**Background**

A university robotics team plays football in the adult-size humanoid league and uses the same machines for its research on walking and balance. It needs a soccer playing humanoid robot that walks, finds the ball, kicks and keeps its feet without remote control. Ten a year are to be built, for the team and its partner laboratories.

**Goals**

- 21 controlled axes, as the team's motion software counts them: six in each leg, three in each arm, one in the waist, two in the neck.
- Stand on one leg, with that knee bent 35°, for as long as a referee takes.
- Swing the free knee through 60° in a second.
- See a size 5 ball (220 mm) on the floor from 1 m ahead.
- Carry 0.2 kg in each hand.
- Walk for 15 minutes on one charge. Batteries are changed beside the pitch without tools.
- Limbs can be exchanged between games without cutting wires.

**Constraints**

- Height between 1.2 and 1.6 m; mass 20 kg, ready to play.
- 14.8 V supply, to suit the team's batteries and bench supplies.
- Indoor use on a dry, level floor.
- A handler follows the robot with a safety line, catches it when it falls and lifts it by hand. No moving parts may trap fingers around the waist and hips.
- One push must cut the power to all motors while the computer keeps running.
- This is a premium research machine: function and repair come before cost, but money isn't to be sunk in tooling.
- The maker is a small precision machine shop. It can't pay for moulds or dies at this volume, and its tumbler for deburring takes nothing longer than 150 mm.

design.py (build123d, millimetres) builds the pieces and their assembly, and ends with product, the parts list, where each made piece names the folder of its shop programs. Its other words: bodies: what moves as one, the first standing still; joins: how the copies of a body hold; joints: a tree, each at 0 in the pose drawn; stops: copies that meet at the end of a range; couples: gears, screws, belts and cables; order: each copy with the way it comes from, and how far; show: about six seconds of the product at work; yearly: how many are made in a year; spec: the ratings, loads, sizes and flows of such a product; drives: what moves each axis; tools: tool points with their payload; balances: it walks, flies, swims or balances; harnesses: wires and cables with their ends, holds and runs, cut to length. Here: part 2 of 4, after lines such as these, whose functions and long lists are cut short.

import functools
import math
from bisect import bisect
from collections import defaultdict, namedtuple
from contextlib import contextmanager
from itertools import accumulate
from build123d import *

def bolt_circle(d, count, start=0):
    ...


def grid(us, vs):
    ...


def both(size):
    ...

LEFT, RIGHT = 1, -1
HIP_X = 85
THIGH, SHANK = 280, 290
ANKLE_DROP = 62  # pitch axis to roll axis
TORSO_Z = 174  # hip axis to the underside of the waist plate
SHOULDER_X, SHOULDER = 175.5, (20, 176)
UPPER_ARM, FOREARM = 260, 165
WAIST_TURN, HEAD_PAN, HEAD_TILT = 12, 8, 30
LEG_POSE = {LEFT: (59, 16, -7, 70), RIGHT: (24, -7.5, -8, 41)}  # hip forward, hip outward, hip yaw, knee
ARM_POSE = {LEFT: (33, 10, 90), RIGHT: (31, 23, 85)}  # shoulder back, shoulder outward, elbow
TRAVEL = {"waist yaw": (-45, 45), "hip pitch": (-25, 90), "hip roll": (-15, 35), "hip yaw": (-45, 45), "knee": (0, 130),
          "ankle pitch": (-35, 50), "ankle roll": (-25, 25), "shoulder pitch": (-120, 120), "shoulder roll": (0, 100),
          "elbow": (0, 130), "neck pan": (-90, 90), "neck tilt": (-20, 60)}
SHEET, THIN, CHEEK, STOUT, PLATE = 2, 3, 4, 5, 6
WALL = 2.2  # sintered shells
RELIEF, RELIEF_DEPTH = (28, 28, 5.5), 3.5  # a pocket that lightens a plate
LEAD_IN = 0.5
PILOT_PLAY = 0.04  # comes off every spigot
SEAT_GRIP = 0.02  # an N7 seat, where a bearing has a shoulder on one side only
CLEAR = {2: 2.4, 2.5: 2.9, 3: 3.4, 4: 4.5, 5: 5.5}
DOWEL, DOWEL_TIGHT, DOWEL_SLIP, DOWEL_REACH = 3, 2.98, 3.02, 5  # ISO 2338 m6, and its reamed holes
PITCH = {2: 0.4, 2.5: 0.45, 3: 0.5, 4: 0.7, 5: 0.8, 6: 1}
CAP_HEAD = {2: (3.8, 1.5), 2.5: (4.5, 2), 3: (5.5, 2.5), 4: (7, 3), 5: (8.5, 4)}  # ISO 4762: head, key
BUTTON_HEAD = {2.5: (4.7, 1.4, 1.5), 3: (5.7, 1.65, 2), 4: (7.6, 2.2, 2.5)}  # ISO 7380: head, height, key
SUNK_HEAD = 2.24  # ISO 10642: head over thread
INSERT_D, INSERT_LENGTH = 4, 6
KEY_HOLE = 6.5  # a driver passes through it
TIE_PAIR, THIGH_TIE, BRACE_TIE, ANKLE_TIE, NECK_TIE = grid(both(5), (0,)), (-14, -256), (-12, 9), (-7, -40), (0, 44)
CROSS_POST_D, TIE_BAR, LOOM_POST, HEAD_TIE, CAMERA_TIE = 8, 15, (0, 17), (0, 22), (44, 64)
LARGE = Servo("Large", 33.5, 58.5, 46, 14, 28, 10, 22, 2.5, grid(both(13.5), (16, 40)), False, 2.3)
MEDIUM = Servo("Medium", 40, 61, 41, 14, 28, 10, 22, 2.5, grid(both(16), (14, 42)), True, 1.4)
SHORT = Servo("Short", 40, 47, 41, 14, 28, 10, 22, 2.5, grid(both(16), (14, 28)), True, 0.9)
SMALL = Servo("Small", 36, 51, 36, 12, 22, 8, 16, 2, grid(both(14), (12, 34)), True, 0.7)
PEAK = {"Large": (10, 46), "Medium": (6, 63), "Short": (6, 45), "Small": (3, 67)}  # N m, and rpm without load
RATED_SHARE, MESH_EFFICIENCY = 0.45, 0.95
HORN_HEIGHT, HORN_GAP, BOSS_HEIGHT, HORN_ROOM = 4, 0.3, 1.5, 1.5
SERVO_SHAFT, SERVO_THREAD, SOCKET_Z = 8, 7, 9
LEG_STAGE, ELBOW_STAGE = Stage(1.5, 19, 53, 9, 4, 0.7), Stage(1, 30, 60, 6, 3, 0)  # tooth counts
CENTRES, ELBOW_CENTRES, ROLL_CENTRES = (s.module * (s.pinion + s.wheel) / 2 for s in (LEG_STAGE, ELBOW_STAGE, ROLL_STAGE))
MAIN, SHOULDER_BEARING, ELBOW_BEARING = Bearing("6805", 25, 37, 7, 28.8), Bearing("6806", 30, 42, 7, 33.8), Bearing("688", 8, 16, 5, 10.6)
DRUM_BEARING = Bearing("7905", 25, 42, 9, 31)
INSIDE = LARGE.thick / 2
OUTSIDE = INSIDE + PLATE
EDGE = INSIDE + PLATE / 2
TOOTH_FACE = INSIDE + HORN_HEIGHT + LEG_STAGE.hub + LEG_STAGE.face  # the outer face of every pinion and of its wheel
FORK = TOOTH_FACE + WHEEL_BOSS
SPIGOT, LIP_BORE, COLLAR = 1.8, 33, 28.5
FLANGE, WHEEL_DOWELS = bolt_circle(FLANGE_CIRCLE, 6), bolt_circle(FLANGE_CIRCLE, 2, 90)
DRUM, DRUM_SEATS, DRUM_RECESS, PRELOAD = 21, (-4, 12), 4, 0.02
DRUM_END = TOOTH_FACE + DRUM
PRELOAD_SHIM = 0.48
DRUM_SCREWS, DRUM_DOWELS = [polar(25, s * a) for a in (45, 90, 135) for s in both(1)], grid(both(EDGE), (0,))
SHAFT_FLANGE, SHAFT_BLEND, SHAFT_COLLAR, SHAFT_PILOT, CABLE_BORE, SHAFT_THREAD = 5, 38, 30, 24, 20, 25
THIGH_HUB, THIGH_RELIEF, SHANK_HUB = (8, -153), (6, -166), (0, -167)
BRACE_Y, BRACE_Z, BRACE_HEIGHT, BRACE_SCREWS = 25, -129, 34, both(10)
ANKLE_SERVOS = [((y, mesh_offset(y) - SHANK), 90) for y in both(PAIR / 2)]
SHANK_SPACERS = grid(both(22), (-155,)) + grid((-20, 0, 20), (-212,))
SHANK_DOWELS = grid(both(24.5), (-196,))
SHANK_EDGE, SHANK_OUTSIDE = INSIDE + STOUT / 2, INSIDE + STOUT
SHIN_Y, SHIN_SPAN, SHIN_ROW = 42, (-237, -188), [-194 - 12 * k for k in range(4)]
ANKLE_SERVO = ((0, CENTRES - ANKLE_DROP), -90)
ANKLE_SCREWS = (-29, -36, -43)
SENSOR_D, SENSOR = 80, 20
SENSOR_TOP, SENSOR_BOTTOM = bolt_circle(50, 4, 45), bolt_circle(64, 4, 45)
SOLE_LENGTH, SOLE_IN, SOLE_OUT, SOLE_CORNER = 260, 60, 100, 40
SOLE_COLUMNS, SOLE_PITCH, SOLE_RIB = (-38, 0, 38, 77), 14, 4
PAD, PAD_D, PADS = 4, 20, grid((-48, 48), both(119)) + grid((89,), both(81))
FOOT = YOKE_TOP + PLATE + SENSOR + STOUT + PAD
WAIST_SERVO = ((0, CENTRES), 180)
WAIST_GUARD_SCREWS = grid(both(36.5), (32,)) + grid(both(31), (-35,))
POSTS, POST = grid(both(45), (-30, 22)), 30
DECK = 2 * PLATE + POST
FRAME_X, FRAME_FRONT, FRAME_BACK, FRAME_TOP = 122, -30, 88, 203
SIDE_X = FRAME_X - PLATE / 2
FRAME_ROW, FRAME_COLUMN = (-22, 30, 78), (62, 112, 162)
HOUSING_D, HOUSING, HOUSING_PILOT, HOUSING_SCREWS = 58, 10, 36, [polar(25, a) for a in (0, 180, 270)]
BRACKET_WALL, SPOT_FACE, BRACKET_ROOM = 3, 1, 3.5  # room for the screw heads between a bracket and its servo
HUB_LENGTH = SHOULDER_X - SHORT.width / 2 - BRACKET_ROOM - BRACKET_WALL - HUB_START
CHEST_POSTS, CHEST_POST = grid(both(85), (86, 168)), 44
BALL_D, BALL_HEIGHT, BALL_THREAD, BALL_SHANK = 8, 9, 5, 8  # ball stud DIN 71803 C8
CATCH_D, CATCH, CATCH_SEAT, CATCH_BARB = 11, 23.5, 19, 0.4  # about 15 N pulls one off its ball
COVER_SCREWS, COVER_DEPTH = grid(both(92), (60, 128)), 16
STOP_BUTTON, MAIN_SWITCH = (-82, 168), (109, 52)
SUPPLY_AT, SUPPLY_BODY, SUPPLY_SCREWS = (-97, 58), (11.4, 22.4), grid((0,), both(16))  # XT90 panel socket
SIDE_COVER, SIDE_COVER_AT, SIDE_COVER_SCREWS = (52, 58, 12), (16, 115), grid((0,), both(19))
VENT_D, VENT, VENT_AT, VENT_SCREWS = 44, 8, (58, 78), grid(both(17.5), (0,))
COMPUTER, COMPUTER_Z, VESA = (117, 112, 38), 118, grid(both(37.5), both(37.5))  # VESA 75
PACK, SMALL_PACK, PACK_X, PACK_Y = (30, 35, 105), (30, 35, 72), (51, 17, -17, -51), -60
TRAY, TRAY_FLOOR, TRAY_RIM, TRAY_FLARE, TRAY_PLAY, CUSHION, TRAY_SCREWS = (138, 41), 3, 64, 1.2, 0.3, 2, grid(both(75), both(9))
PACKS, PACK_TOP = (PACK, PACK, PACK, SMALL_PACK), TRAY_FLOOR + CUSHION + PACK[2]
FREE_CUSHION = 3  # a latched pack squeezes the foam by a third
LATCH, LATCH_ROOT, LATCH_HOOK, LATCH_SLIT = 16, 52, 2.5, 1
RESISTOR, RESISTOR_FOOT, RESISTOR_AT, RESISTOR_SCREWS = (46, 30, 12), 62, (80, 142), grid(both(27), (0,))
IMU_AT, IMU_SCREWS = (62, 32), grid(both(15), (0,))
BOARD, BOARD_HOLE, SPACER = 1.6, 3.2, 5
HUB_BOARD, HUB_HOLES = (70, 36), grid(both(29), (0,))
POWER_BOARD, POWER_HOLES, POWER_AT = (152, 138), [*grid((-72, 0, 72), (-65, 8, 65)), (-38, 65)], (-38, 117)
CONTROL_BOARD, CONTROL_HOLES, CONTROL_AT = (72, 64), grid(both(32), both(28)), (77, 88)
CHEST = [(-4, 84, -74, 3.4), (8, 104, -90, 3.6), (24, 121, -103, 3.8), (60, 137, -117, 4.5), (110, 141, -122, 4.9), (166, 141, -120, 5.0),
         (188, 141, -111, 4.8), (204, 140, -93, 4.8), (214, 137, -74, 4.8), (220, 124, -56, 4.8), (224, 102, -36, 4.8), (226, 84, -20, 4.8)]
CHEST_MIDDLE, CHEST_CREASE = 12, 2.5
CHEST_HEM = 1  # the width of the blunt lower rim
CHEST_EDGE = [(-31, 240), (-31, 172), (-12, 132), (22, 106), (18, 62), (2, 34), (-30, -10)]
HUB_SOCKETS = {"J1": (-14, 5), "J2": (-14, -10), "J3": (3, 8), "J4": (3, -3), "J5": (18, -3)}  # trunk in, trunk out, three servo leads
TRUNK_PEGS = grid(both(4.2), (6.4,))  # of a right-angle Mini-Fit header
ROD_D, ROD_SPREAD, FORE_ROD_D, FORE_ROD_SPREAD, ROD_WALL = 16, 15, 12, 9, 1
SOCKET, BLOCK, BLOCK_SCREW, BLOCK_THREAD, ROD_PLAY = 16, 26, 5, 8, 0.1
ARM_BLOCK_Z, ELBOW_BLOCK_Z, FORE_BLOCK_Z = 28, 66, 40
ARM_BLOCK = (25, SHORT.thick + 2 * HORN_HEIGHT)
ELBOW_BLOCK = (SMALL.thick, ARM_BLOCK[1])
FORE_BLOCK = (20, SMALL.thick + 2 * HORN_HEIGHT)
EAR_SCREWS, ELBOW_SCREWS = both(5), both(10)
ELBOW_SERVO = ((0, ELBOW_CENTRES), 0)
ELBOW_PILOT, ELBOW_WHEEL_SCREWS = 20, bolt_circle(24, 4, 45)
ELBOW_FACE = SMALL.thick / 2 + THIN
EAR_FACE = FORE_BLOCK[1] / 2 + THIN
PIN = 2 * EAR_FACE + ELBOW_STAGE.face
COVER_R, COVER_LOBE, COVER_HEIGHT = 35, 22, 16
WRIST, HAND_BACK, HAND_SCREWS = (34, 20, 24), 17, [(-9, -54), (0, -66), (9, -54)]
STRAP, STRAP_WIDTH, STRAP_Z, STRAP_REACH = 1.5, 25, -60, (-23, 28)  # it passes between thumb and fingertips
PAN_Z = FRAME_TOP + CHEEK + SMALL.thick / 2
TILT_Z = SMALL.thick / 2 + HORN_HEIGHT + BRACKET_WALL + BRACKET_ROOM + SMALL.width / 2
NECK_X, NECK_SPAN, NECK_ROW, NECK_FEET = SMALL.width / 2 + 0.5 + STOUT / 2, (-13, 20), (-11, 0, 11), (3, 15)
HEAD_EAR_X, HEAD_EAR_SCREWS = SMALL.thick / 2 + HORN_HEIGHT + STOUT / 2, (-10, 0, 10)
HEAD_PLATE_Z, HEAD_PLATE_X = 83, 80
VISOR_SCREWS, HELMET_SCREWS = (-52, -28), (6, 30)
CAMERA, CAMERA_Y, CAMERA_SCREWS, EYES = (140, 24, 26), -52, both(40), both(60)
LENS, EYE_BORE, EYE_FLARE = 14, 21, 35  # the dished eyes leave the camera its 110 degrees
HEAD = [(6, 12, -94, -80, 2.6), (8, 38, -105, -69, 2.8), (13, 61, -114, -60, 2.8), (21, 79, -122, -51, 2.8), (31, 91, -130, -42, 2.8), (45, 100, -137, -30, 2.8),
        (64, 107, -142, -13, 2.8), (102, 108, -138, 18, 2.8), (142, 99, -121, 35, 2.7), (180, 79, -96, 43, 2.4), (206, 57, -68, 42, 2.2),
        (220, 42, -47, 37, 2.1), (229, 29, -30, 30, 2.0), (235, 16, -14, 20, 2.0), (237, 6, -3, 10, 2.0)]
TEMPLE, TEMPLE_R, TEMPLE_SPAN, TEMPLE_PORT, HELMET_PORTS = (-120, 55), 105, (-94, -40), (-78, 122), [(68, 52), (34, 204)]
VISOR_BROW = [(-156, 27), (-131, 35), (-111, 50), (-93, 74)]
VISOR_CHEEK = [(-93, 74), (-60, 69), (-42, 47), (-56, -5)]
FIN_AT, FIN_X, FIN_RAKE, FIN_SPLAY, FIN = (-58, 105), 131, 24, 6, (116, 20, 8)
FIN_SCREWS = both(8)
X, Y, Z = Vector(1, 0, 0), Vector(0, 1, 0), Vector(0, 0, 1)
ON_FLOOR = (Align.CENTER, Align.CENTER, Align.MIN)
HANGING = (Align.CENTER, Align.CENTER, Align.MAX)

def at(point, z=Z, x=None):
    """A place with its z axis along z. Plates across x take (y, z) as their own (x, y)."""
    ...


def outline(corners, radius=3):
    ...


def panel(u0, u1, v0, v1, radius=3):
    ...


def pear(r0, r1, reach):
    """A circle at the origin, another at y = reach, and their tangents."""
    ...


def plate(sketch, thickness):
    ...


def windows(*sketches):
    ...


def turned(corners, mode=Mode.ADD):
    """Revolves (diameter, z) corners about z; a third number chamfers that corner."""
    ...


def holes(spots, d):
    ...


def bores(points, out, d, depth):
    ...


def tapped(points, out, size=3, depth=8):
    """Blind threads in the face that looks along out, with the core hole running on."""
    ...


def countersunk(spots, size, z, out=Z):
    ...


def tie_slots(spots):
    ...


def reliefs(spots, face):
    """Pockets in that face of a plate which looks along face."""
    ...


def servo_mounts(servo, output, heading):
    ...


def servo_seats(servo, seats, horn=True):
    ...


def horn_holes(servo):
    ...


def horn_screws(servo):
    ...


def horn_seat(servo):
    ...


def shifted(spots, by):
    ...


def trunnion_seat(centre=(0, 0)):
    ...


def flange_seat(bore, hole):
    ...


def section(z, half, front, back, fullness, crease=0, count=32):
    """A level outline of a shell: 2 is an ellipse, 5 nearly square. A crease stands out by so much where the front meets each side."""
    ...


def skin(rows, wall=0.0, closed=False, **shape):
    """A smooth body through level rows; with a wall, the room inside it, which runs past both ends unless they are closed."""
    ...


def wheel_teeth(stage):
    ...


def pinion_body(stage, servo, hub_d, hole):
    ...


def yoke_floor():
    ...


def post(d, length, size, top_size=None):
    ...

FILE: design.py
def make_shank_brace():
    with BuildPart() as brace:
        plate(panel(*both(FORK), *both(BRACE_HEIGHT / 2), 1), PLATE)
        reliefs([(RELIEF[0] / 2, 0)], -1)
        tie_slots(shifted(TIE_PAIR, BRACE_TIE))
        for s in both(1):
            tapped(grid((s * FORK,), BRACE_SCREWS), s * X, depth=9)
    return brace.part


def shank_servo_plate(drive_side):
    top, bottom = BRACE_Z - BRACE_HEIGHT / 2 - 2, 31 - SHANK if drive_side else SHIN_SPAN[0]
    with BuildPart() as piece:
        plate(outline([(-36, top), (36, top), (SHIN_Y, -186), (SHIN_Y, bottom), (-SHIN_Y, bottom), (-SHIN_Y, -186)]), STOUT)
        servo_seats(LARGE, ANKLE_SERVOS, horn=drive_side)
        windows(panel(-18, 18, -184, -158))
        holes(SHANK_SPACERS, 4)
        holes(SHANK_DOWELS, DOWEL_TIGHT)
        holes(shifted(HUB_HOLES, SHANK_HUB), 3 if drive_side else KEY_HOLE)
        tapped(grid((-SHIN_Y,), SHIN_ROW), -X, depth=5)
        if not drive_side:
            tie_slots([(-33, -182)])
    return piece.part


def make_shank_drive_plate():
    return shank_servo_plate(True)


def make_shank_plain_plate():
    return shank_servo_plate(False)


def make_shank_spacer():
    with BuildPart() as spacer:
        turned([(CLEAR[4], 0), (9, 0, LEAD_IN), (9, FORK - SHANK_OUTSIDE, LEAD_IN), (CLEAR[4], FORK - SHANK_OUTSIDE)])
    return spacer.part


def make_ankle_side():
    with BuildPart() as side:
        Cylinder(OUTSIDE, PLATE)
        plate(outline([(-OUTSIDE, 0), (OUTSIDE, 0), (OUTSIDE + 1, -22), (OUTSIDE + 1, -51), (-OUTSIDE - 1, -51), (-OUTSIDE - 1, -22)], 0), PLATE)
        trunnion_seat()
        holes([(v, u) for u, v in FLANGE], 4)
        holes([(v, u) for u, v in WHEEL_DOWELS], DOWEL_TIGHT)
        holes(grid(both(EDGE), ANKLE_SCREWS), CLEAR[3])
        tie_slots(shifted(TIE_PAIR, ANKLE_TIE))
    return side.part


def make_ankle_plate():
    with BuildPart() as piece:
        plate(outline([(-INSIDE, 11), (INSIDE, 11), (INSIDE, -66), (12, -78), (-12, -78), (-INSIDE, -66)]), PLATE)
        trunnion_seat((0, -ANKLE_DROP))
        servo_seats(LARGE, [ANKLE_SERVO])
        windows(panel(-9, 9, -47, -28))
        for s in both(1):
            tapped(grid((s * INSIDE,), ANKLE_SCREWS), s * X)
    return piece.part


def make_foot_base():
    with BuildPart() as base:
        yoke_floor()
        holes([(0, 0)], 34)
        holes(SENSOR_TOP, CLEAR[4])
    return base.part


def make_sole():
    end, slot = SOLE_LENGTH / 2, SOLE_PITCH - SOLE_RIB
    rows = lambda *numbers: [y for k in numbers for y in both((k + 0.5) * SOLE_PITCH)]
    with BuildPart() as sole:
        plate(outline([(-SOLE_IN, -end), (SOLE_OUT - SOLE_CORNER, -end), (SOLE_OUT, SOLE_CORNER - end), (SOLE_OUT, end - SOLE_CORNER),
                       (SOLE_OUT - SOLE_CORNER, end), (-SOLE_IN, end)], 8), STOUT)
        with BuildSketch():
            with Locations(*grid(SOLE_COLUMNS[:3], rows(3, 4, 5)), *grid(SOLE_COLUMNS[3:], rows(3, 4))):
                RectangleRounded(30, slot, 2.5)
            with Locations(*grid(SOLE_COLUMNS[:3], rows(6, 7)), *grid((0,), rows(8))):  # the long ribs narrow toward toe and heel
                RectangleRounded(33, slot, 2.5)
            with Locations(*grid((68,), rows(0, 1, 2))):
                RectangleRounded(50, slot, 2.5)
            with Locations(*grid((-47,), rows(0, 1, 2)), *grid(both(28), rows(8)), *grid((68,), rows(5, 6))):
                RectangleRounded(13, slot, 2.5)
        extrude(amount=STOUT, both=True, mode=Mode.SUBTRACT)
        holes([(0, 0)], 44)
        countersunk(SENSOR_BOTTOM, 4, -STOUT / 2, -Z)
    return sole.part


def make_sole_pad():
    with BuildPart() as pad:
        Cylinder(PAD_D / 2, PAD)
    return pad.part


# ======== Torso ========
def make_waist_plate():
    with BuildPart() as piece:
        plate(outline([(-54, -42), (54, -42), (54, 34), (20, 77), (-54, 77)], 6), PLATE)
        flange_seat(SHAFT_PILOT, 4)
        servo_seats(LARGE, [WAIST_SERVO])
        holes(POSTS, CLEAR[4])
        holes(WAIST_GUARD_SCREWS, 3)
    return piece.part


def make_deck_post():
    return post(12, POST, 4)


def make_chest_post():
    return post(10, CHEST_POST, 3, BALL_THREAD)


def make_shell_catch():
    """Screwed into the chest shell; its four fingers close behind a ball stud."""
    throat = BALL_D - 2 * CATCH_BARB
    with BuildPart() as catch:
        turned([(0, 0), (CATCH_D, 0), (CATCH_D, CATCH), (CATCH_D - 1.8, CATCH), (throat, CATCH - 2), (throat, CATCH_SEAT), (0, CATCH_SEAT)])
        with Locations((0, 0, CATCH_SEAT)):
            Sphere(BALL_D / 2 + 0.02, mode=Mode.SUBTRACT)
        with Locations((0, 0, INSERT_LENGTH + 1.5)), PolarLocations(0, 2, angular_range=180):
            Box(CATCH_D + 1, LATCH_SLIT, CATCH, align=ON_FLOOR, mode=Mode.SUBTRACT)
        bores([(0, 0, 0)], -Z, INSERT_D, INSERT_LENGTH + 2)
    return catch.part


def make_deck():
    with BuildPart() as deck:
        half = [(80, -78), (FRAME_X + 1, FRAME_FRONT - CHEEK), (FRAME_X + 1, FRAME_BACK)]
        plate(outline(half + [(-x, y) for x, y in half[::-1]]), PLATE)
        windows(panel(-35, 35, -24, 10, 8), panel(-82, 22, 31, 80, 4), panel(30, 112, 52, 80, 6), panel(-112, -84, -22, 30, 6), panel(86, 112, -22, 44, 6), panel(-66, 66, -71, -44, 6))
        windows(*[panel(s * 54, s * 77, -24, 16, 6) for s in both(1)])
        windows(Pos(*SUPPLY_AT) * panel(*both(SUPPLY_BODY[0] / 2 + 0.4), *both(SUPPLY_BODY[1] / 2 + 0.4), 1))
        countersunk([*POSTS, LOOM_POST], 4, PLATE / 2)
        holes(grid(both(SIDE_X), FRAME_ROW), CLEAR[3])
        holes(shifted(TRAY_SCREWS, (0, PACK_Y)) + shifted(IMU_SCREWS, IMU_AT) + shifted(SUPPLY_SCREWS, SUPPLY_AT), 3)
    return deck.part


def make_torso_side():
    with BuildPart() as side:
        plate(panel(FRAME_FRONT, FRAME_BACK, DECK, FRAME_TOP, 1), PLATE)
        holes([SHOULDER], HOUSING_PILOT)
        holes(shifted(HOUSING_SCREWS, SHOULDER) + shifted(SIDE_COVER_SCREWS, SIDE_COVER_AT) + shifted(VENT_SCREWS, VENT_AT), 3)
        servo_seats(MEDIUM, [(SHOULDER, -90)], horn=False)
        tie_slots([(46, 144)])
        windows(panel(54, 76, 132, 190, 6), panel(-18, -3, 132, 166, 6), outline([(-15, 56), (62, 56), (-15, 112)], 6), outline([(71, 61), (71, 124), (-14, 124)], 6))
        for z, out in ((DECK, -Y), (FRAME_TOP, Y)):
            tapped(grid(FRAME_ROW, (z,)), out)
        for y, out in ((FRAME_FRONT, -X), (FRAME_BACK, X)):
            tapped(grid((y,), FRAME_COLUMN), out)
    return side.part


def blister(sketch, depth, blend):
    with BuildPart(mode=Mode.PRIVATE) as body:
        extrude(sketch, depth)
        fillet(body.edges().group_by(Axis.Z)[-1], blend)
    return body.part


def make_side_cover():
    """A blister under each shoulder."""
    width, height, depth = SIDE_COVER
    with BuildPart() as cover:
        for inset, mode in ((0, Mode.ADD), (WALL, Mode.SUBTRACT)):
            add(blister(panel(*both(width / 2 - inset), *both(height / 2 - inset), 14 - inset), depth - inset, 8 - inset), mode=mode)
        with Locations(*SIDE_COVER_SCREWS):
            Cylinder(5, depth - 1.5, align=ON_FLOOR)
        holes(SIDE_COVER_SCREWS, CLEAR[3])
        bores([(*spot, THIN) for spot in SIDE_COVER_SCREWS], -Z, 6.4, depth)
    return cover.part


def make_side_vent():
    """A round, slotted cap below each blister."""
    with BuildPart() as vent:
        Cylinder(VENT_D / 2, VENT, align=ON_FLOOR)
        fillet(vent.edges().group_by(Axis.Z)[-1], 4.5)
        bores([(0, 0, 0)], -Z, VENT_D - 17, VENT - WALL)
        with BuildSketch():
            with GridLocations(0, 4, 1, 5):
                SlotOverall(18, 2)
        extrude(amount=VENT, mode=Mode.SUBTRACT)
        holes(VENT_SCREWS, CLEAR[3])
        bores([(*spot, THIN) for spot in VENT_SCREWS], -Z, 6.2, VENT)
    return vent.part


def make_torso_top():
    with BuildPart() as top:
        plate(panel(*both(FRAME_X), FRAME_FRONT, FRAME_BACK), CHEEK)
        servo_seats(SMALL, [((0, 0), 90)])
        tie_slots(shifted(TIE_PAIR, NECK_TIE) + shifted(grid((0,), both(6.5)), CAMERA_TIE))
        windows(panel(-22, 22, 52, 80, 6), panel(-108, -32, 42, 80, 6), panel(54, 108, 42, 80, 6), *[panel(s * 32, s * 110, -21, 34, 6) for s in both(1)])
        holes(grid(both(NECK_X), NECK_FEET), CLEAR[2.5])
        holes(grid(both(SIDE_X), FRAME_ROW), CLEAR[3])
    return top.part


def make_board_plate():  # the packs' sockets look forward through its upper windows
    with BuildPart() as piece:
        plate(panel(*both(FRAME_X + 1), DECK + 1, FRAME_TOP - 14), CHEEK)
        windows(panel(-74, -43, 130, 178), panel(-33, 42, 130, 178), panel(-74, -43, 52, 120, 5), panel(-33, 29, 52, 120, 5))
        windows(panel(40, 74, 66, 110, 5), panel(-112, -82, 131, 156, 5), panel(-112, -82, 98, 119, 5))
        holes(grid(both(SIDE_X), FRAME_COLUMN) + CHEST_POSTS, CLEAR[3])
        holes([(POWER_AT[0] - x, POWER_AT[1] + z) for x, z in POWER_HOLES], 3)
        holes(shifted(CONTROL_HOLES, CONTROL_AT) + shifted(RESISTOR_SCREWS, RESISTOR_AT), 3)
    return piece.part


def make_back_plate():
    with BuildPart() as piece:
        plate(panel(*both(FRAME_X + 1), DECK - PLATE, FRAME_TOP), CHEEK)
        windows(panel(-30, 30, 46, 193, 8), panel(45, 112, 150, 193, 8), panel(-66, -45, 150, 193, 8))
        windows(*[window for s in both(1) for window in (panel(s * 45, s * 86, 46, 142, 8), panel(s * 98, s * 113, 68, 142, 6))])
        holes(grid(both(SIDE_X), FRAME_COLUMN), CLEAR[3])
        holes(shifted(VESA, (0, COMPUTER_Z)), CLEAR[4])
        holes(COVER_SCREWS, 3)
        holes([STOP_BUTTON], 16.2)
        holes([MAIN_SWITCH], 6.4)
    return piece.part


def make_back_cover():
    """It lies on the back plate at z = 0 and rises toward -z."""
    with BuildPart() as cover:
        extrude(panel(-104, 104, 46, 196, 16), -COVER_DEPTH)
        fillet(cover.edges().group_by(Axis.Z)[0], 6)
        offset(amount=-WALL, openings=cover.faces().sort_by(Axis.Z)[-1])
        with Locations(*COVER_SCREWS):
            Cylinder(5.5, COVER_DEPTH - 1, align=HANGING)
        holes(COVER_SCREWS, CLEAR[3])
        bores([(*spot, -CHEEK) for spot in COVER_SCREWS], Z, 6.4, COVER_DEPTH)
        holes([STOP_BUTTON], 28)
        with BuildSketch():
            with Locations((0, COMPUTER_Z)), GridLocations(0, 10, 1, 10):
                SlotOverall(110, 4)
        extrude(amount=-COVER_DEPTH, mode=Mode.SUBTRACT)
    return cover.part


def make_battery_tray():
    """A bay for each pack. A latch rises from its back wall and hooks over the pack; a thumb presses it back."""
    back = TRAY[1] / 2
    with BuildPart() as tray:
        extrude(panel(-80, 80, -14, 14), TRAY_FLOOR + 1)
        extrude(panel(*both(TRAY[0] / 2), *both(back)), TRAY_RIM)
        for x, pack in zip(PACK_X, PACKS):
            side, face, floor = pack[0] / 2 + TRAY_PLAY, pack[1] / 2 + TRAY_PLAY, PACK_TOP - pack[2] - CUSHION
            extrude(Pos(x, 0, floor) * panel(*both(side), *both(face), 0), TRAY_RIM, mode=Mode.SUBTRACT)
            mouth = panel(*both(side + TRAY_FLARE), *both(face + TRAY_FLARE), 0)
            extrude(Pos(x, 0, TRAY_RIM) * mouth, 4 * TRAY_FLARE, dir=-Z, taper=20, mode=Mode.SUBTRACT)
            extrude(Pos(x, 0, LATCH_ROOT) * panel(*both(LATCH / 2 + LATCH_SLIT), 0, back, 0), TRAY_RIM, mode=Mode.SUBTRACT)
            tip = pack[1] / 2 - LATCH_HOOK
            hook = [(face, PACK_TOP), (tip, PACK_TOP), (tip, PACK_TOP + 2), (face, PACK_TOP + 9), (back, PACK_TOP + 9)]
            extrude(Plane.YZ.offset(x) * outline([(face, LATCH_ROOT), *hook, (back, LATCH_ROOT)], 0), LATCH / 2, both=True)
        with Locations((PACK_X[-1], 0)):
            Box(*SMALL_PACK[:2], PACK[2] - SMALL_PACK[2], align=ON_FLOOR, mode=Mode.SUBTRACT)
        holes(TRAY_SCREWS, CLEAR[3])
    return tray.part


def make_battery_cushion():  # it keeps a pack up against its latch
    with BuildPart() as cushion:
        plate(panel(*both(PACK[0] / 2 - 3), *both(PACK[1] / 2 - 3)), FREE_CUSHION)
    return cushion.part


CHEST_SEAT = FRAME_FRONT - CHEEK - CHEST_POST - BALL_HEIGHT - CATCH_SEAT


def make_chest_shell():
    rows = [(z, half, front, 2 * CHEST_MIDDLE - front, fullness) for z, half, front, fullness in CHEST]
    seats, creased = [(x, CHEST_SEAT, z) for x, z in CHEST_POSTS], {"crease": CHEST_CREASE, "count": 36}
    bottom, half, front, back, fullness = rows[0]
    hem = section(bottom, half - CHEST_HEM, front + CHEST_HEM, back - CHEST_HEM, fullness, **creased)
    with BuildPart() as room:
        add(skin(rows, WALL, **creased))
        bores(seats, Y, 12, 30)
    with BuildPart() as shell:
        add(skin(rows, **creased))
        add(room.part, mode=Mode.SUBTRACT)
        extrude(Face(hem), 3 * WALL, both=True, mode=Mode.SUBTRACT)
        with BuildSketch(Plane.YZ):
            with BuildLine():
                Line(*CHEST_EDGE[:2])
                ThreePointArc(*CHEST_EDGE[1:4])
                Spline(*CHEST_EDGE[3:])
                Polyline(CHEST_EDGE[-1], (200, -10), (200, 240), CHEST_EDGE[0])
            make_face()
        extrude(amount=160, both=True, mode=Mode.SUBTRACT)
        extrude(Pos(0, 0, 194) * outline([(-58, 0), (-56, -82), (56, -82), (58, 0)], 10), 50, mode=Mode.SUBTRACT)  # neckline
        with BuildSketch(Plane.XZ):  # arch over the waist
            with Locations((0, -10)):
                Ellipse(66, 17)
        extrude(amount=140, mode=Mode.SUBTRACT)
        bores(seats, Y, CLEAR[3], 30)
        bores([(x, y - 10, z) for x, y, z in seats], Y, 6.4, 30)
        bores([(0, -118.6, 168)], Y, 6.4, 5)  # a dimple between the upper screws
    return shell.part


def board(size, spots, pegs=()):
    with BuildPart() as piece:
        Box(*size, BOARD, align=ON_FLOOR)
        holes(spots, BOARD_HOLE)
        if pegs:
            holes(pegs, 3)
    return piece.part


def make_power_board():
    return board(POWER_BOARD, POWER_HOLES)


def make_control_board():
    return board(CONTROL_BOARD, CONTROL_HOLES)


def make_hub_board():
    return board(HUB_BOARD, HUB_HOLES, shifted(TRUNK_PEGS, HUB_SOCKETS["J1"]))


# ======== Arms ========
def servo_bracket(servo, screws):
    """A U, in its servo's own frame; its back lies on the horn of the servo before."""
    back = -servo.width / 2 - BRACKET_ROOM
    notch = (servo.horn + HORN_ROOM) / 2
    with BuildPart() as bracket:
        with BuildSketch(Plane.XZ.offset(servo.horn / 2 + 1)) as u:
            add(panel(back - BRACKET_WALL, servo.width, *both(servo.thick / 2 + BRACKET_WALL), 0))
            add(panel(back, servo.width, *both(servo.thick / 2), 0), mode=Mode.SUBTRACT)
            add(panel(servo.width / 2, 2 * servo.width, *both(servo.thick), 0), mode=Mode.SUBTRACT)
        extrude(u.sketch, servo.horn / 2 + 1 + servo.length - servo.nose, dir=Y)
        servo_seats(servo, [((0, 0), 90)])
        for s in both(1):  # the ears swing over these screw heads
            bores([(*spot, s * (servo.thick / 2 + BRACKET_WALL)) for spot in servo.mounts], s * Z, 5.2, SPOT_FACE)
        windows(panel(-notch, servo.width, -servo.horn, 0, 0))
        bores([(back, *spot) for spot in screws], X, CLEAR[servo.screw], BRACKET_WALL)
        bores([(back, 0, 0)], X, servo.boss + 0.2, BRACKET_WALL)
    return bracket.part


def make_shoulder_bracket():
    return servo_bracket(SHORT, horn_screws(MEDIUM))


def make_shoulder_housing():
    bearing, pilot = SHOULDER_BEARING, HOUSING_PILOT - PILOT_PLAY
    floor, bore, seat = HOUSING - bearing.width, bearing.bore + 2, bearing.outside - SEAT_GRIP
    with BuildPart() as housing:
        turned([(bore, -SPIGOT), (pilot, -SPIGOT, LEAD_IN), (pilot, 0), (HOUSING_D, 0, LEAD_IN), (HOUSING_D, HOUSING, 1), (seat, HOUSING, LEAD_IN),
                (seat, floor), (38, floor), (38, floor - 1), (bore, floor - 1)])
        holes(HOUSING_SCREWS, CLEAR[3])
        bores(servo_mounts(MEDIUM, (0, 0), -90)[::2], -Z, 5.2, 1.6)  # over the heads of two servo screws
    return housing.part


def make_shoulder_hub():
    """Its bearing centres it; the recess leaves the horn's boss free."""
    boss, recess = MEDIUM.boss, MEDIUM.boss + 0.4
    with BuildPart() as hub:
        turned([(0, 2), (recess, 2), (recess, 0), (SHOULDER_BEARING.bore, 0, LEAD_IN), (SHOULDER_BEARING.bore, HUB_LENGTH, LEAD_IN), (boss, HUB_LENGTH),
                (boss, HUB_LENGTH + BOSS_HEIGHT, 0.3), (0, HUB_LENGTH + BOSS_HEIGHT)])
        holes([(0, 0)], 7)
        holes(horn_screws(MEDIUM), CLEAR[2.5])
    return hub.part


def make_arm_ear():
    with BuildPart() as ear:
        plate(pear(15, 12, -ARM_BLOCK_Z - BLOCK_SCREW), THIN)
        horn_seat(SHORT)
        holes(grid(EAR_SCREWS, (-ARM_BLOCK_Z - BLOCK_SCREW,)), CLEAR[3])
    return ear.part


def rod_block(size, rod, spread, ears, along):
    """Two rod sockets open toward +z, each with a cross screw from +x; the plates screw to its two faces across along."""
    with BuildPart() as block:
        extrude(panel(*both(size[0] / 2), *both(size[1] / 2), 2), BLOCK)
        bores([(0, y, BLOCK) for y in both(spread)], Z, rod + ROD_PLAY, SOCKET)
        cross = [(0, y, BLOCK - SOCKET / 2) for y in both(spread)]
        bores(cross, -X, CLEAR[3], size[0])
        bores(cross, X, 3, size[0])
        for s in both(1):
            mouths = [(s * size[0] / 2, e, BLOCK_SCREW) if along is X else (e, s * size[1] / 2, BLOCK_SCREW) for e in ears]
            bores(mouths, s * along, 3, BLOCK_THREAD)
            bores(mouths, s * along, 3 - PITCH[3], max(size))
    return block.part


def make_arm_block():
    return rod_block(ARM_BLOCK, ROD_D, ROD_SPREAD, EAR_SCREWS, Y)


def make_elbow_block():
    return rod_block(ELBOW_BLOCK, ROD_D, ROD_SPREAD, ELBOW_SCREWS, X)


def make_forearm_block():
    return rod_block(FORE_BLOCK, FORE_ROD_D, FORE_ROD_SPREAD, EAR_SCREWS, Y)


ARM_ROD = UPPER_ARM - ARM_BLOCK_Z - ELBOW_BLOCK_Z - 2 * (BLOCK - SOCKET)
FORE_ROD = FOREARM + 2 * SOCKET - FORE_BLOCK_Z - BLOCK


def rod(d, length):
    with BuildPart() as tube:
        Cylinder(d / 2, length, align=ON_FLOOR)
        holes([(0, 0)], d - 2 * ROD_WALL)
        bores([(d, 0, z) for z in (SOCKET / 2, length - SOCKET / 2)], X, CLEAR[3], 2 * d)
    return tube.part


def make_arm_rod():
    return rod(ROD_D, ARM_ROD)


def make_forearm_rod():
    return rod(FORE_ROD_D, FORE_ROD)


def make_elbow_plate():
    top = ELBOW_BLOCK_Z + 2 * BLOCK_SCREW
    with BuildPart() as piece:
        plate(outline([(-15, -15), (15, -15), (15, 10), (40, 25), (40, 65), (24, top), (-24, top), (-24, 62), (-16, 50)], 5), THIN)
        holes([(0, 0)], ELBOW_PILOT)
        servo_seats(SMALL, [ELBOW_SERVO])
        holes(grid(ELBOW_SCREWS, (ELBOW_BLOCK_Z + BLOCK_SCREW,)), CLEAR[3])
    return piece.part


def make_elbow_hub():
    bearing, pilot, seat = ELBOW_BEARING, ELBOW_PILOT - PILOT_PLAY, ELBOW_BEARING.outside - SEAT_GRIP / 2
    half = [(24, SMALL.thick / 2), (pilot, SMALL.thick / 2), (pilot, ELBOW_FACE, 0.3), (seat, ELBOW_FACE, 0.3),
            (seat, ELBOW_FACE - bearing.width), (13.5, ELBOW_FACE - bearing.width)]
    with BuildPart() as hub:
        turned(half + [(d, -z, *rest) for d, z, *rest in half[::-1]])
    return hub.part


def make_elbow_sleeve():  # takes the end screw's force past the balls
    return make_ring(ELBOW_BEARING.bore + 0.2, 10.5, 2 * (ELBOW_FACE - ELBOW_BEARING.width))


def make_elbow_pin():
    with BuildPart() as pin:
        turned([(0, -2), (13, -2, LEAD_IN), (13, 0), (ELBOW_BEARING.bore, 0), (ELBOW_BEARING.bore, PIN - 0.2, LEAD_IN), (0, PIN - 0.2)])
        tapped([(0, 0, PIN - 0.2)], Z, 4, 9)
    return pin.part


def make_elbow_wheel():
    with BuildPart() as wheel:
        extrude(wheel_teeth(ELBOW_STAGE), ELBOW_STAGE.face)
        holes([(0, 0)], ELBOW_BEARING.bore)
        holes(ELBOW_WHEEL_SCREWS, 3)
        holes(bolt_circle(41, 8), 9)
    return wheel.part


def make_elbow_pinion():
    with BuildPart() as gear:
        pinion_body(ELBOW_STAGE, SMALL, SMALL.horn - 1, CLEAR[SMALL.screw])
    return gear.part

def make_elbow_cover():
    rim, screw_y = EAR_FACE - ELBOW_FACE + 0.6, ELBOW_BLOCK_Z + BLOCK_SCREW
    with BuildPart() as cover:
        extrude(Pos(0, 0, rim) * pear(COVER_R, COVER_LOBE, ELBOW_CENTRES), COVER_HEIGHT - rim, dir=Z)
        fillet(cover.edges().group_by(Axis.Z)[-1], 2)
        extrude(panel(-15, 15, screw_y - 9, screw_y + 5), 6)
        extrude(pear(COVER_R - WALL, COVER_LOBE - WALL, ELBOW_CENTRES), COVER_HEIGHT - WALL, dir=Z, mode=Mode.SUBTRACT)
        for outer, inner in ((56, 53), (14, 11)):
            turned([(inner, COVER_HEIGHT), (inner, COVER_HEIGHT - 0.8), (outer, COVER_HEIGHT - 0.8), (outer, COVER_HEIGHT)], Mode.SUBTRACT)
        holes([(0, ELBOW_CENTRES)], 11)
        holes(grid(ELBOW_SCREWS, (screw_y,)), CLEAR[3])
    return cover.part


def make_forearm_ear():
    with BuildPart() as ear:
        plate(pear(19, 11, -FORE_BLOCK_Z - BLOCK_SCREW), THIN)
        holes([(0, 0)], ELBOW_BEARING.bore)
        countersunk(ELBOW_WHEEL_SCREWS, 3, -THIN / 2, -Z)
        countersunk(grid(EAR_SCREWS, (-FORE_BLOCK_Z - BLOCK_SCREW,)), 3, THIN / 2)
        holes([(0, -26)], 14)
    return ear.part


def hand(side):
    """The wrist's top is at z = 0; on the left hand the fingers curl toward -x."""
    finger = [(17, -70), (16, -100), (6, -124), (-12, -138), (-16, -132), (0, -119), (8, -98), (8, -70)]
    thumb = [(-8, -16), (-17, -14), (-40, -48), (-44, -84), (-36, -112), (-29, -110), (-36, -83), (-32, -51)]
    with BuildPart() as piece:
        extrude(panel(*both(WRIST[0] / 2), *both(WRIST[1] / 2)), -WRIST[2])
        extrude(Plane.YZ.offset(8) * outline([(-8, -18), (8, -18), (27, -32), (27, -78), (-27, -78), (-27, -32)], 4), 9)
        for y, short in ((-21, 5), (-7, 0), (7, 2), (21, 10)):
            extrude(Pos(0, y, short) * (Plane.XZ * outline(finger, 2.5)), 5, both=True)
        extrude(Pos(0, -4, 0) * (Plane.XZ * outline(thumb, 2.5)), 5, both=True)
        bores([(x, 0, 0) for x in both(FORE_ROD_SPREAD)], Z, FORE_ROD_D + 0.3, SOCKET)
        bores([(x, WRIST[1] / 2, -SOCKET / 2) for x in both(FORE_ROD_SPREAD)], Y, CLEAR[3], WRIST[1])
        bores([(HAND_BACK, *spot) for spot in HAND_SCREWS], X, INSERT_D, INSERT_LENGTH + 1.5)
        if side == RIGHT:
            mirror(about=Plane.YZ, mode=Mode.REPLACE)
    return piece.part


def make_left_hand():
    return hand(LEFT)


def make_right_hand():
    return hand(RIGHT)


def make_hand_strap():
    """It closes round palm and load, and lies under the screws in the back of the hand."""
    front, half = STRAP_REACH
    with BuildPart() as strap:
        for gap, mode in ((STRAP, Mode.ADD), (0, Mode.SUBTRACT)):
            extrude(Pos(0, 0, STRAP_Z) * panel(front - gap, HAND_BACK + gap, *both(half + gap), 1 + gap), STRAP_WIDTH / 2, both=True, mode=mode)
        bores([(HAND_BACK + STRAP, *spot) for spot in HAND_SCREWS], X, CLEAR[3], STRAP)
    return strap.part


# ======== Neck and head ========
LEAN = Rot(-HEAD_TILT, 0, 0)
FIN_SEATS = [LEAN * at((s * FIN_X, *FIN_AT), s * X, s * Y) * Rot(0, 0, s * FIN_RAKE) * Rot(FIN_SPLAY, 0, 0) for s in both(1)]
LENS_Y, EYE_Z = CAMERA_Y - CAMERA[1] / 2 - LENS, HEAD_PLATE_Z - CAMERA[2] / 2
SHELL_SCREW_Z, SHELL_GRIP = HEAD_PLATE_Z + PLATE / 2, 10


def make_neck_bracket():
    return servo_bracket(SMALL, horn_holes(SMALL))


def make_neck_cheek():
    with BuildPart() as cheek:
        plate(panel(*NECK_SPAN, *both(SMALL.thick / 2), 1), STOUT)
        windows(panel(-1, 14, -5, 12))
        tapped(grid(NECK_SPAN[:1], NECK_ROW), -X, 2.5, 6)
        tapped(grid(NECK_FEET, (-SMALL.thick / 2,)), -Y, 2.5, 7)
    return cheek.part


def make_neck_front():
    with BuildPart() as front:
        plate(panel(*both(NECK_X + STOUT / 2 + 1), *both(SMALL.thick / 2 - LEAD_IN)), THIN)
        holes(grid(both(NECK_X), NECK_ROW), CLEAR[2.5])
        holes(grid(both(7), NECK_ROW), 4.5)
    return front.part


def make_head_ear():
    with BuildPart() as ear:
        Cylinder(13, STOUT)
        plate(outline([(-13, 0), (13, 0), (15, HEAD_PLATE_Z), (-15, HEAD_PLATE_Z)], 0), STOUT)
        horn_seat(SMALL)
        windows(panel(-7, 7, 18, 66, 5))
        tapped(grid(HEAD_EAR_SCREWS, (HEAD_PLATE_Z,)), Y, 2.5, 7)
    return ear.part


def make_head_plate():
    with BuildPart() as piece:
        plate(panel(*both(HEAD_PLATE_X), -59, 37), PLATE)
        windows(panel(-18, 18, -44, 12, 6), *[panel(s * 31, s * 67, -44, 30, 6) for s in both(1)])
        tie_slots(shifted(TIE_PAIR, HEAD_TIE))
        holes(grid(both(HEAD_EAR_X), HEAD_EAR_SCREWS), CLEAR[2.5])
        holes(grid(CAMERA_SCREWS, (CAMERA_Y,)), CLEAR[3])
        for s in both(1):
            tapped(grid((s * HEAD_PLATE_X,), VISOR_SCREWS + HELMET_SCREWS), s * X)
    return piece.part


@functools.cache
def head_shell():
    """Helmet and visor in one, before they are parted."""
    with BuildPart() as room:
        add(LEAN * skin(HEAD, WALL, closed=True))
        for s in both(1):
            bores([(s * HEAD_PLATE_X, y, SHELL_SCREW_Z) for y in VISOR_SCREWS + HELMET_SCREWS], -s * X, 11, 40)
        bores([(x, LENS_Y + 2, EYE_Z) for x in EYES], Y, 52, 60)
    with BuildPart() as shell:
        add(LEAN * skin(HEAD))
        for seat in FIN_SEATS:  # the ears that carry the fins
            extrude(seat * panel(-8, 8, -14, 14), -30)
        add(room.part, mode=Mode.SUBTRACT)
        with Locations(*[at((x, LENS_Y, EYE_Z), -Y) for x in EYES]):
            Cone(EYE_BORE / 2, EYE_BORE / 2 + 30 * math.tan(math.radians(EYE_FLARE)), 30, align=ON_FLOOR, mode=Mode.SUBTRACT)
            Cylinder(EYE_BORE / 2, LENS, align=HANGING, mode=Mode.SUBTRACT)
        for s in both(1):
            seats = [Vector(s * HEAD_PLATE_X, y, SHELL_SCREW_Z) for y in VISOR_SCREWS + HELMET_SCREWS]
            bores(seats, -s * X, CLEAR[3], 40)
            bores([seat + s * X * SHELL_GRIP for seat in seats], -s * X, 6.4, 40)
        with Locations(*[seat * Pos(0, v) for seat in FIN_SEATS for v in FIN_SCREWS]):
            Cylinder(INSERT_D / 2, INSERT_LENGTH + 2, align=HANGING, mode=Mode.SUBTRACT)
        extrude(panel(-32, 32, -26, 62, 5), HEAD_PLATE_Z, mode=Mode.SUBTRACT)  # for neck and cable
    return shell.part


def visor_field(gap=0):
    with BuildSketch(Plane(LEAN * Plane.YZ.location), mode=Mode.PRIVATE) as field:
        with BuildLine():
            Spline(*VISOR_BROW)
            Spline(*VISOR_CHEEK)
            Polyline(VISOR_CHEEK[-1], (VISOR_BROW[0][0], VISOR_CHEEK[-1][1]), VISOR_BROW[0])
        make_face()
        if gap:
            offset(amount=gap)
    return field.sketch


def make_helmet():
    with BuildPart() as seam:  # a shallow groove arches over each temple
        with BuildSketch(Plane.YZ):
            with Locations(TEMPLE):
                Circle(TEMPLE_R)
                Circle(TEMPLE_R - 2, mode=Mode.SUBTRACT)
            add(panel(*TEMPLE_SPAN, TEMPLE[1], 200, 0), mode=Mode.INTERSECT)
        extrude(amount=FIN_X, both=True)
        add(skin(HEAD, 0.8, closed=True), mode=Mode.SUBTRACT)
    with BuildPart() as helmet:
        add(head_shell())
        extrude(visor_field(0.4), 130, both=True, mode=Mode.SUBTRACT)
        add(LEAN * seam.part, mode=Mode.SUBTRACT)
        with Locations(*[LEAN * at((s * x, -20, z), -Y) for x, z in HELMET_PORTS for s in both(1)]):
            Cylinder(1.5, 130, align=ON_FLOOR, mode=Mode.SUBTRACT)
        with Locations(LEAN * at((0, *TEMPLE_PORT), X)):
            Cylinder(1.5, 2 * FIN_X, mode=Mode.SUBTRACT)
    return helmet.part


def make_visor():
    with BuildPart() as visor:
        add(head_shell())
        extrude(Pos(-130, 0, 0) * visor_field(), 260, dir=X, mode=Mode.INTERSECT)
    return visor.part


def make_fin():
    length, width, thick = FIN
    with BuildPart() as fin:
        extrude(panel(*both(width / 2), -20, length - 20, 8), thick)
        fillet(fin.edges().group_by(Axis.Z)[-1], 2)
        holes(grid((0,), FIN_SCREWS), CLEAR[3])
        bores([(0, v, thick) for v in FIN_SCREWS], Z, 6.4, 3)
    return fin.part


# ======== Bought parts ========
def make_servo_case(servo):
    tail = servo.length - servo.nose
    with BuildPart() as case:
        plate(panel(*both(servo.width / 2), -servo.nose, tail, 0), servo.thick)
        chamfer(case.edges().filter_by(Axis.Z), 2)
        bores([(0, 0, servo.thick / 2)], Z, SERVO_SHAFT + 0.1, servo.thick if servo.idler else 15)
        for s in both(1):
            bores([(*spot, s * servo.thick / 2) for spot in servo.mounts], s * Z, 2.5, SERVO_THREAD)
        with Locations(*[at((0, tail, z), Y) for z in both(SOCKET_Z)]):  # two JST EH sockets of four pins
            Box(12.4, 4.2, 5, align=HANGING, mode=Mode.SUBTRACT)
    return case.part


def make_servo_horn(servo):
    face, boss = servo.thick / 2, servo.boss - PILOT_PLAY
    half = [(SERVO_SHAFT, face + HORN_GAP), (servo.horn, face + HORN_GAP), (servo.horn, face + HORN_HEIGHT), (boss, face + HORN_HEIGHT),
            (boss, face + HORN_HEIGHT + BOSS_HEIGHT), (0, face + HORN_HEIGHT + BOSS_HEIGHT)]
    with BuildPart() as horn:
        turned(half + ([(d, -z) for d, z in half[::-1]] if servo.idler else [(0, face - 14.9), (SERVO_SHAFT, face - 14.9)]))
        holes(horn_holes(servo), servo.screw)
    return horn.part


def make_ring(bore, outside, width):
    with BuildPart() as ring:
        turned([(bore, 0), (outside, 0), (outside, width), (bore, width)])
    return ring.part


def make_inner_ring(bearing):
    with BuildPart() as ring:
        turned([(bearing.bore, 0, 0.3), (bearing.shoulder, 0), (bearing.shoulder, bearing.width), (bearing.bore, bearing.width, 0.3)])
    return ring.part


def make_outer_ring(bearing):
    with BuildPart() as ring:
        turned([(bearing.shoulder + 0.1, 0), (bearing.outside, 0, 0.3), (bearing.outside, bearing.width, 0.3), (bearing.shoulder + 0.1, bearing.width)])
    return ring.part


def key_socket(across, top, depth):
    extrude(Pos(0, 0, top) * outline(bolt_circle(across / math.cos(math.pi / 6), 6), 0), -depth, mode=Mode.SUBTRACT)


def make_cap_screw(d, length):
    head, key = CAP_HEAD[d]
    with BuildPart() as screw:
        turned([(0, -length), (d, -length), (d, 0), (head, 0), (head, d), (0, d)])
        key_socket(key, d, 0.55 * d)
    return screw.part


def make_button_screw(d, length):
    head, height, key = BUTTON_HEAD[d]
    with BuildPart() as screw:
        turned([(0, -length), (d, -length), (d, 0), (head, 0), (head, 0.25 * height), (0.55 * head, height), (0, height)])
        key_socket(key, height, 0.65 * height)
    return screw.part


def make_sunk_screw(d, length):
    with BuildPart() as screw:
        turned([(0, -length), (d, -length), (d, (1 - SUNK_HEAD) * d / 2), (SUNK_HEAD * d, 0), (0, 0)])
        key_socket(BUTTON_HEAD[d][2], 0, 0.4 * d)
    return screw.part


def make_nut(d, across, height):
    with BuildPart() as nut:
        extrude(outline(bolt_circle(across / math.cos(math.pi / 6), 6), 0), height)
        holes([(0, 0)], d)
    return nut.part


def make_dowel(length):
    with BuildPart() as dowel:
        turned([(0, 0), (DOWEL, 0, 0.3), (DOWEL, length, 0.3), (0, length)])
    return dowel.part


def make_insert():
    with BuildPart() as insert:
        turned([(3, 0), (INSERT_D, 0), (INSERT_D, -INSERT_LENGTH), (3, -INSERT_LENGTH)])
    return insert.part


def make_tether_eye():
    with BuildPart() as eye:
        turned([(0, -13), (6, -13), (6, 0), (17, 0), (15, 5), (0, 5)])
        with Locations(at((0, 0, 17), X)):
            Torus(11, 3)
    return eye.part


def make_force_sensor():
    with BuildPart() as sensor:
        turned([(0, 0), (SENSOR_D, 0), (SENSOR_D, SENSOR - 4, 1), (66, SENSOR - 4), (66, SENSOR), (0, SENSOR)])
        bores([(*spot, SENSOR) for spot in SENSOR_TOP], Z, 4, 8)
        bores(SENSOR_BOTTOM, -Z, 4, 8)
        with Locations((0, SOCKET_Z, SENSOR)):
            Box(12.4, 4.2, 5, align=HANGING, mode=Mode.SUBTRACT)
    return sensor.part


COMPUTER_PORTS = {"camera": ((COMPUTER[0] / 2, 22, 16), X), "control": ((COMPUTER[0] / 2, 0, 16), X), "supply": ((-COMPUTER[0] / 2, -10, 16), -X)}


def make_computer():
    with BuildPart() as computer:
        extrude(panel(*both(COMPUTER[0] / 2), *both(COMPUTER[1] / 2), 10), COMPUTER[2])
        bores(VESA, -Z, 4, 8)
        with Locations(at(*COMPUTER_PORTS["camera"]), at(*COMPUTER_PORTS["control"])):
            Box(12.6, 5.2, 12, align=HANGING, mode=Mode.SUBTRACT)
        bores([COMPUTER_PORTS["supply"][0]], -X, 6, 10)
        with Locations((0, 0, COMPUTER[2])), GridLocations(8, 0, 10, 1):
            Box(3, 70, 2, mode=Mode.SUBTRACT)
    return computer.part


def make_pack(size):
    with BuildPart() as pack:
        extrude(panel(*both(size[0] / 2), *both(size[1] / 2)), size[2])
    return pack.part


def make_inertial_unit():
    with BuildPart() as unit:
        extrude(panel(-19, 19, -12, 12), THIN)
        extrude(panel(-11, 11, -12, 12, 1), 11)
        holes(IMU_SCREWS, CLEAR[3])
        with Locations((0, 0, 11)):
            Box(6.6, 4.6, 3.5, align=HANGING, mode=Mode.SUBTRACT)
    return unit.part


def make_stop_button():
    with BuildPart() as button:
        turned([(0, -28), (14, -28), (14, -12), (16, -12), (16, 0), (21, 0), (21, 8), (13, 8), (13, 18), (26, 18), (26, 27, 3), (0, 27)])
    return button.part


def make_main_switch():
    with BuildPart() as switch:
        Box(11.5, 13, 12, align=HANGING)
        turned([(0, 0), (6, 0), (6, 9), (2.4, 9), (3, 19, 0.5), (0, 19)])
    return switch.part


def make_supply_socket():
    with BuildPart() as inlet:
        extrude(panel(-8, 8, -20, 20), THIN)
        extrude(panel(*both(SUPPLY_BODY[0] / 2), *both(SUPPLY_BODY[1] / 2), 1), -18)
        extrude(Pos(0, 0, THIN) * panel(-4.5, 4.5, -10, 10, 1), -11, mode=Mode.SUBTRACT)
        holes(SUPPLY_SCREWS, CLEAR[3])
    return inlet.part


def make_brake_resistor():
    length, width, height = RESISTOR
    with BuildPart() as resistor:
        extrude(panel(*both(RESISTOR_FOOT / 2), *both(width / 2), 2), SHEET)
        Box(length, width, height, align=ON_FLOOR)
        with Locations((0, 0, height)), GridLocations(0, 4, 1, 6):
            Box(length, 2, 3, mode=Mode.SUBTRACT)
        holes(RESISTOR_SCREWS, CLEAR[3])
    return resistor.part


def make_ball_stud():
    with BuildPart() as stud:
        turned([(0, -BALL_SHANK), (BALL_THREAD, -BALL_SHANK), (BALL_THREAD, 0), (BALL_D / 2, 0), (BALL_D / 2, BALL_HEIGHT), (0, BALL_HEIGHT)])
        extrude(outline(bolt_circle(7 / math.cos(math.pi / 6), 6), 0), THIN)
        with Locations((0, 0, BALL_HEIGHT)):
            Sphere(BALL_D / 2)
    return stud.part


def make_camera():
    with BuildPart() as camera:
        extrude(Plane.XZ * panel(*both(CAMERA[0] / 2), *both(CAMERA[2] / 2), 10), CAMERA[1] / 2, both=True)
        with Locations(*[at((x, -CAMERA[1] / 2, 0), -Y) for x in EYES]):
            Cylinder(9, LENS, align=ON_FLOOR)
        bores([(x, -CAMERA[1] / 2 - LENS, 0) for x in EYES], -Y, 13, 1)
        bores([(x, 0, CAMERA[2] / 2) for x in CAMERA_SCREWS], Z, 3, 7)
        with Locations(at((0, CAMERA[1] / 2, 0), Y)):
            Box(9, 3.4, 7, align=HANGING, mode=Mode.SUBTRACT)
    return camera.part


# ======== Links and joints ========
SIDES = {LEFT: "left", RIGHT: "right"}
FLIP = Rot(180, 0, 0)
frames, joints, couples, drives, joins, stops = {}, [], [], [], [], []
places, bodies, placed, steps = defaultdict(list), defaultdict(list), {}, [[]]


def spot(frame, point=(0, 0, 0)):
    return (frame * Pos(*point)).position


def heading(frame, way):
    return spot(frame, way) - frame.position


def up(z):
    return Pos(0, 0, z)


def hinge(name, on, moves, origin, axis, angle):
    frames[moves] = frame = frames[on] * Pos(*origin) * Rot(*(axis * angle))
    travel = TRAVEL[name.removeprefix("left ").removeprefix("right ")]
    joints.append({"name": name, "type": "hinge", "on": on, "moves": moves, "at": frame.position, "axis": heading(frame, axis),
                   "range": [round(end - angle, 1) for end in travel]})


def hip_height():
    pitch, roll, yaw, knee = LEG_POSE[RIGHT]
    shank = Rot(-pitch, 0, 0) * Rot(0, roll, 0) * Rot(0, 0, yaw) * up(-THIGH) * Rot(knee, 0, 0)
    lean = heading(shank.inverse(), Z).X
    return FOOT + ANKLE_DROP * math.sqrt(1 - lean ** 2) - spot(shank, (0, 0, -SHANK)).Z


frames["pelvis"] = up(hip_height()) * Rot(0, 0, -WAIST_TURN)
hinge("waist yaw", "pelvis", "torso", (0, 0, TORSO_Z), Z, WAIST_TURN)
hinge("neck pan", "torso", "neck", (0, 0, PAN_Z), Z, HEAD_PAN)
hinge("neck tilt", "neck", "head", (0, 0, TILT_Z), X, HEAD_TILT)
for s, n in SIDES.items():
    hinge(f"{n} hip pitch", "pelvis", f"{n} hip", (s * HIP_X, 0, 0), -X, LEG_POSE[s][0])
    hinge(f"{n} hip roll", f"{n} hip", f"{n} yoke", (0, 0, 0), -s * Y, LEG_POSE[s][1])
    hinge(f"{n} hip yaw", f"{n} yoke", f"{n} thigh", (0, 0, 0), Z, LEG_POSE[s][2])
    hinge(f"{n} knee", f"{n} thigh", f"{n} shank", (0, 0, -THIGH), X, LEG_POSE[s][3])
    plumb = heading(frames[f"{n} shank"].inverse(), Z)  # both soles are level
    hinge(f"{n} ankle pitch", f"{n} shank", f"{n} ankle", (0, 0, -SHANK), -X, math.degrees(math.atan2(plumb.Y, plumb.Z)))
    hinge(f"{n} ankle roll", f"{n} ankle", f"{n} foot", (0, 0, -ANKLE_DROP), Y, math.degrees(math.asin(plumb.X)))
    hinge(f"{n} shoulder pitch", "torso", f"{n} shoulder", (s * SHOULDER_X, *SHOULDER), X, ARM_POSE[s][0])
    hinge(f"{n} shoulder roll", f"{n} shoulder", f"{n} upper arm", (0, 0, 0), -s * Y, ARM_POSE[s][1])
    hinge(f"{n} elbow", f"{n} upper arm", f"{n} forearm", (0, 0, -UPPER_ARM), -X, ARM_POSE[s][2])


# ======== Putting it together ========
def copy(piece, link, place, body=None):
    places[piece].append(frames[link] * place)
    name = f"{piece}-{len(places[piece])}"
    placed[name] = places[piece][-1]
    bodies[body or link].append(name)
    return name


def step(names, way, travel):
    steps[-1].append({"put": names, "from": way, "travel": travel})
    return names


def step_round(names, link, moves):
    """Copies that come in round a corner; the moves lead out from their place, in the link's frame."""
    steps[-1].append({"put": names, "path": [heading(frames[link], move) for move in moves]})
    return names


def led_in(piece, link, where, *moves):
    return step_round([copy(piece, link, place) for place in where], link, moves)


def put(piece, link, *where, way=None, travel=40):
    """Copies that come in together along way, in the link's frame, or else along their own z."""
    names = [copy(piece, link, place) for place in where]
    return step(names, heading(frames[link], way) if way else heading(placed[names[0]], Z), travel)


def screws(piece, link, face, spots):
    return put(piece, link, *[face * Pos(*s) for s in spots], travel=float(piece.rpartition("x")[2]) + 8)


def screws_at(piece, link, points, out):
    return put(piece, link, *[at(p, out) for p in points], travel=float(piece.rpartition("x")[2]) + 8)


def dowels(link, seat, face, spots, length, proud=DOWEL_REACH):
    """Pressed into seat until they stand so far proud of its face."""
    pins = put(f"Dowel {DOWEL}x{length}", link, *[face * Pos(*s, proud - length) for s in spots], travel=length + 5)
    joins.extend([pin, seat, "press"] for pin in pins)


def across(x, spots):
    return [(x, y, z) for y, z in spots]


def along(y, spots):
    return [(x, y, z) for x, z in spots]


@contextmanager
def aside(name, link, way, travel=60, seated_from=None):
    """What is built on the bench first and then brought in as one; with seated_from it arrives so far beside its place, and slides home."""
    steps.append([])
    yield
    built = steps.pop()
    steps[-1].append({"group": name, "steps": built})
    if seated_from is None:
        step(["@" + name], heading(frames[link], way), travel)
    else:
        step_round(["@" + name], link, [seated_from, travel * way])


def bearing(kind, link, place, seat, inner_body):
    rings = [copy(f"Bearing {kind.name} outer ring", link, place), copy(f"Bearing {kind.name} inner ring", link, place, inner_body)]
    step(rings, heading(placed[rings[0]], Z), 20)
    joins.append([rings[0], seat, "press"])
    return rings[1]


def on_shaft(ring, shaft):
    joins.append([ring, shaft, "press"])  # a j5 push fit, so that the joint comes apart by hand


Unit = namedtuple("Unit", "servo link place case horn body")
units = defaultdict(list)
UNDER_WHEEL = "Button screw M2.5x10"  # low heads where a wheel passes over them


def seat_of(face, output, tail):
    """The frame of a servo whose horn looks along the z of face."""
    return face * Pos(*output) * Rot(0, 0, tail - 90)


def servo(kind, joint, link, place, way, wheel=None, stage=LEG_STAGE, horn=None):
    """With the frame of a wheel, the horn turns on a hinge of its own and is clocked to mesh; else horn is (its link, its place)."""
    case = copy(f"{kind.name} servo case", link, place)
    if wheel is None:
        body = horn[0]
        output = copy(f"{kind.name} servo horn", *horn)
    else:
        body = f"{joint} pinion {len(units[joint]) + 1}"
        seen = placed[case].inverse() * wheel
        bearing_of = lambda v: math.degrees(math.atan2(v.Y, v.X))
        line = bearing_of(-seen.position)
        clock = line + 180 + 180 / stage.pinion + (line - bearing_of(heading(seen, X))) * stage.wheel / stage.pinion
        output = copy(f"{kind.name} servo horn", link, place * Rot(0, 0, clock), body)
        main = next(j for j in joints if j["name"] == joint)
        joints.append({"name": body, "type": "hinge", "on": link, "moves": body, "at": placed[case].position, "axis": main["axis"]})
        couples.append({"follows": body, "drive": joint, "ratio": (-1 if main["on"] == link else 1) * stage.wheel / stage.pinion})
    step_round([case, output], link, way if isinstance(way, list) else [90 * way])
    units[joint].append(Unit(kind, link, place, case, output, body))
    return units[joint][-1]


def servo_screws(group, face, grip=PLATE, piece="Cap screw M2.5x10"):
    """Screws into the horn face (1) or the back (-1) of each servo."""
    for unit in group:
        turn = Rot(0, 0 if face > 0 else 180, 0)
        screws(piece, unit.link, unit.place * turn * up(unit.servo.thick / 2 + grip), unit.servo.mounts)


def drive(joint, stage=None):
    unit, ratio = units[joint][0], stage.wheel / stage.pinion if stage else 1
    torque, rpm = PEAK[unit.servo.name]
    peak = len(units[joint]) * torque * ratio * (MESH_EFFICIENCY if stage else 1)
    # Where two servos share a wheel, "by" names the first, and the torques are those of both
    drives.append({"joint": joint, "by": [unit.case, unit.horn], "rated": round(RATED_SHARE * peak, 1), "peak": round(peak, 1), "speed": int(6 * rpm / ratio)})


def pinions(joint, piece="Pinion", screw="Button screw M2.5x16", stage=LEG_STAGE):
    for unit in units[joint]:
        frames[unit.body] = placed[unit.horn] * up(unit.servo.thick / 2 + HORN_HEIGHT)
        next(c for c in couples if c["follows"] == unit.body)["between"] = list(put(piece, unit.body, up(0), travel=20))
        screws(screw, unit.body, up(stage.hub + stage.face), horn_holes(unit.servo))


def mesh(joint, wheel, stage=LEG_STAGE):
    for couple in couples:
        if couple["drive"] == joint:
            couple["between"].append(wheel)
    drive(joint, stage)


def hollow_shaft(link, axis):
    shaft, = put("Hollow shaft", link, axis * up(OUTSIDE))
    screws("Sunk screw M4x10", link, axis * up(OUTSIDE + SHAFT_FLANGE), FLANGE)
    return shaft


def drum(name, link, axis, inner_body, way=-Z):
    """Drum and bearings, shimmed on the bench; gives the drum and the inner rings."""
    with aside(f"{name} drum", link, heading(axis, way), 40):
        housing, = put("Bearing drum", link, axis * up(TOOTH_FACE))
        between = axis * up(TOOTH_FACE + DRUM_SEATS[0] + DRUM_BEARING.width)
        rings = [bearing(DRUM_BEARING, link, between * FLIP, housing, inner_body)]
        for piece, place in (("Preload shim", between), ("Bearing spacer", between * up(PRELOAD_SHIM))):
            step([copy(piece, link, place, inner_body)], heading(frames[link] * axis, Z), 20)
        rings.append(bearing(DRUM_BEARING, link, axis * up(TOOTH_FACE + DRUM_SEATS[1]), housing, inner_body))
    return housing, rings


def drum_screws(link, axis, screw="Button screw M4x16"):
    screws(screw, link, axis * up(DRUM_END + PLATE), DRUM_SCREWS)


def ring_nut(link, axis, shaft, rings):
    put("Ring nut", link, axis * up(DRUM_END))
    for ring in rings:
        on_shaft(ring, shaft)
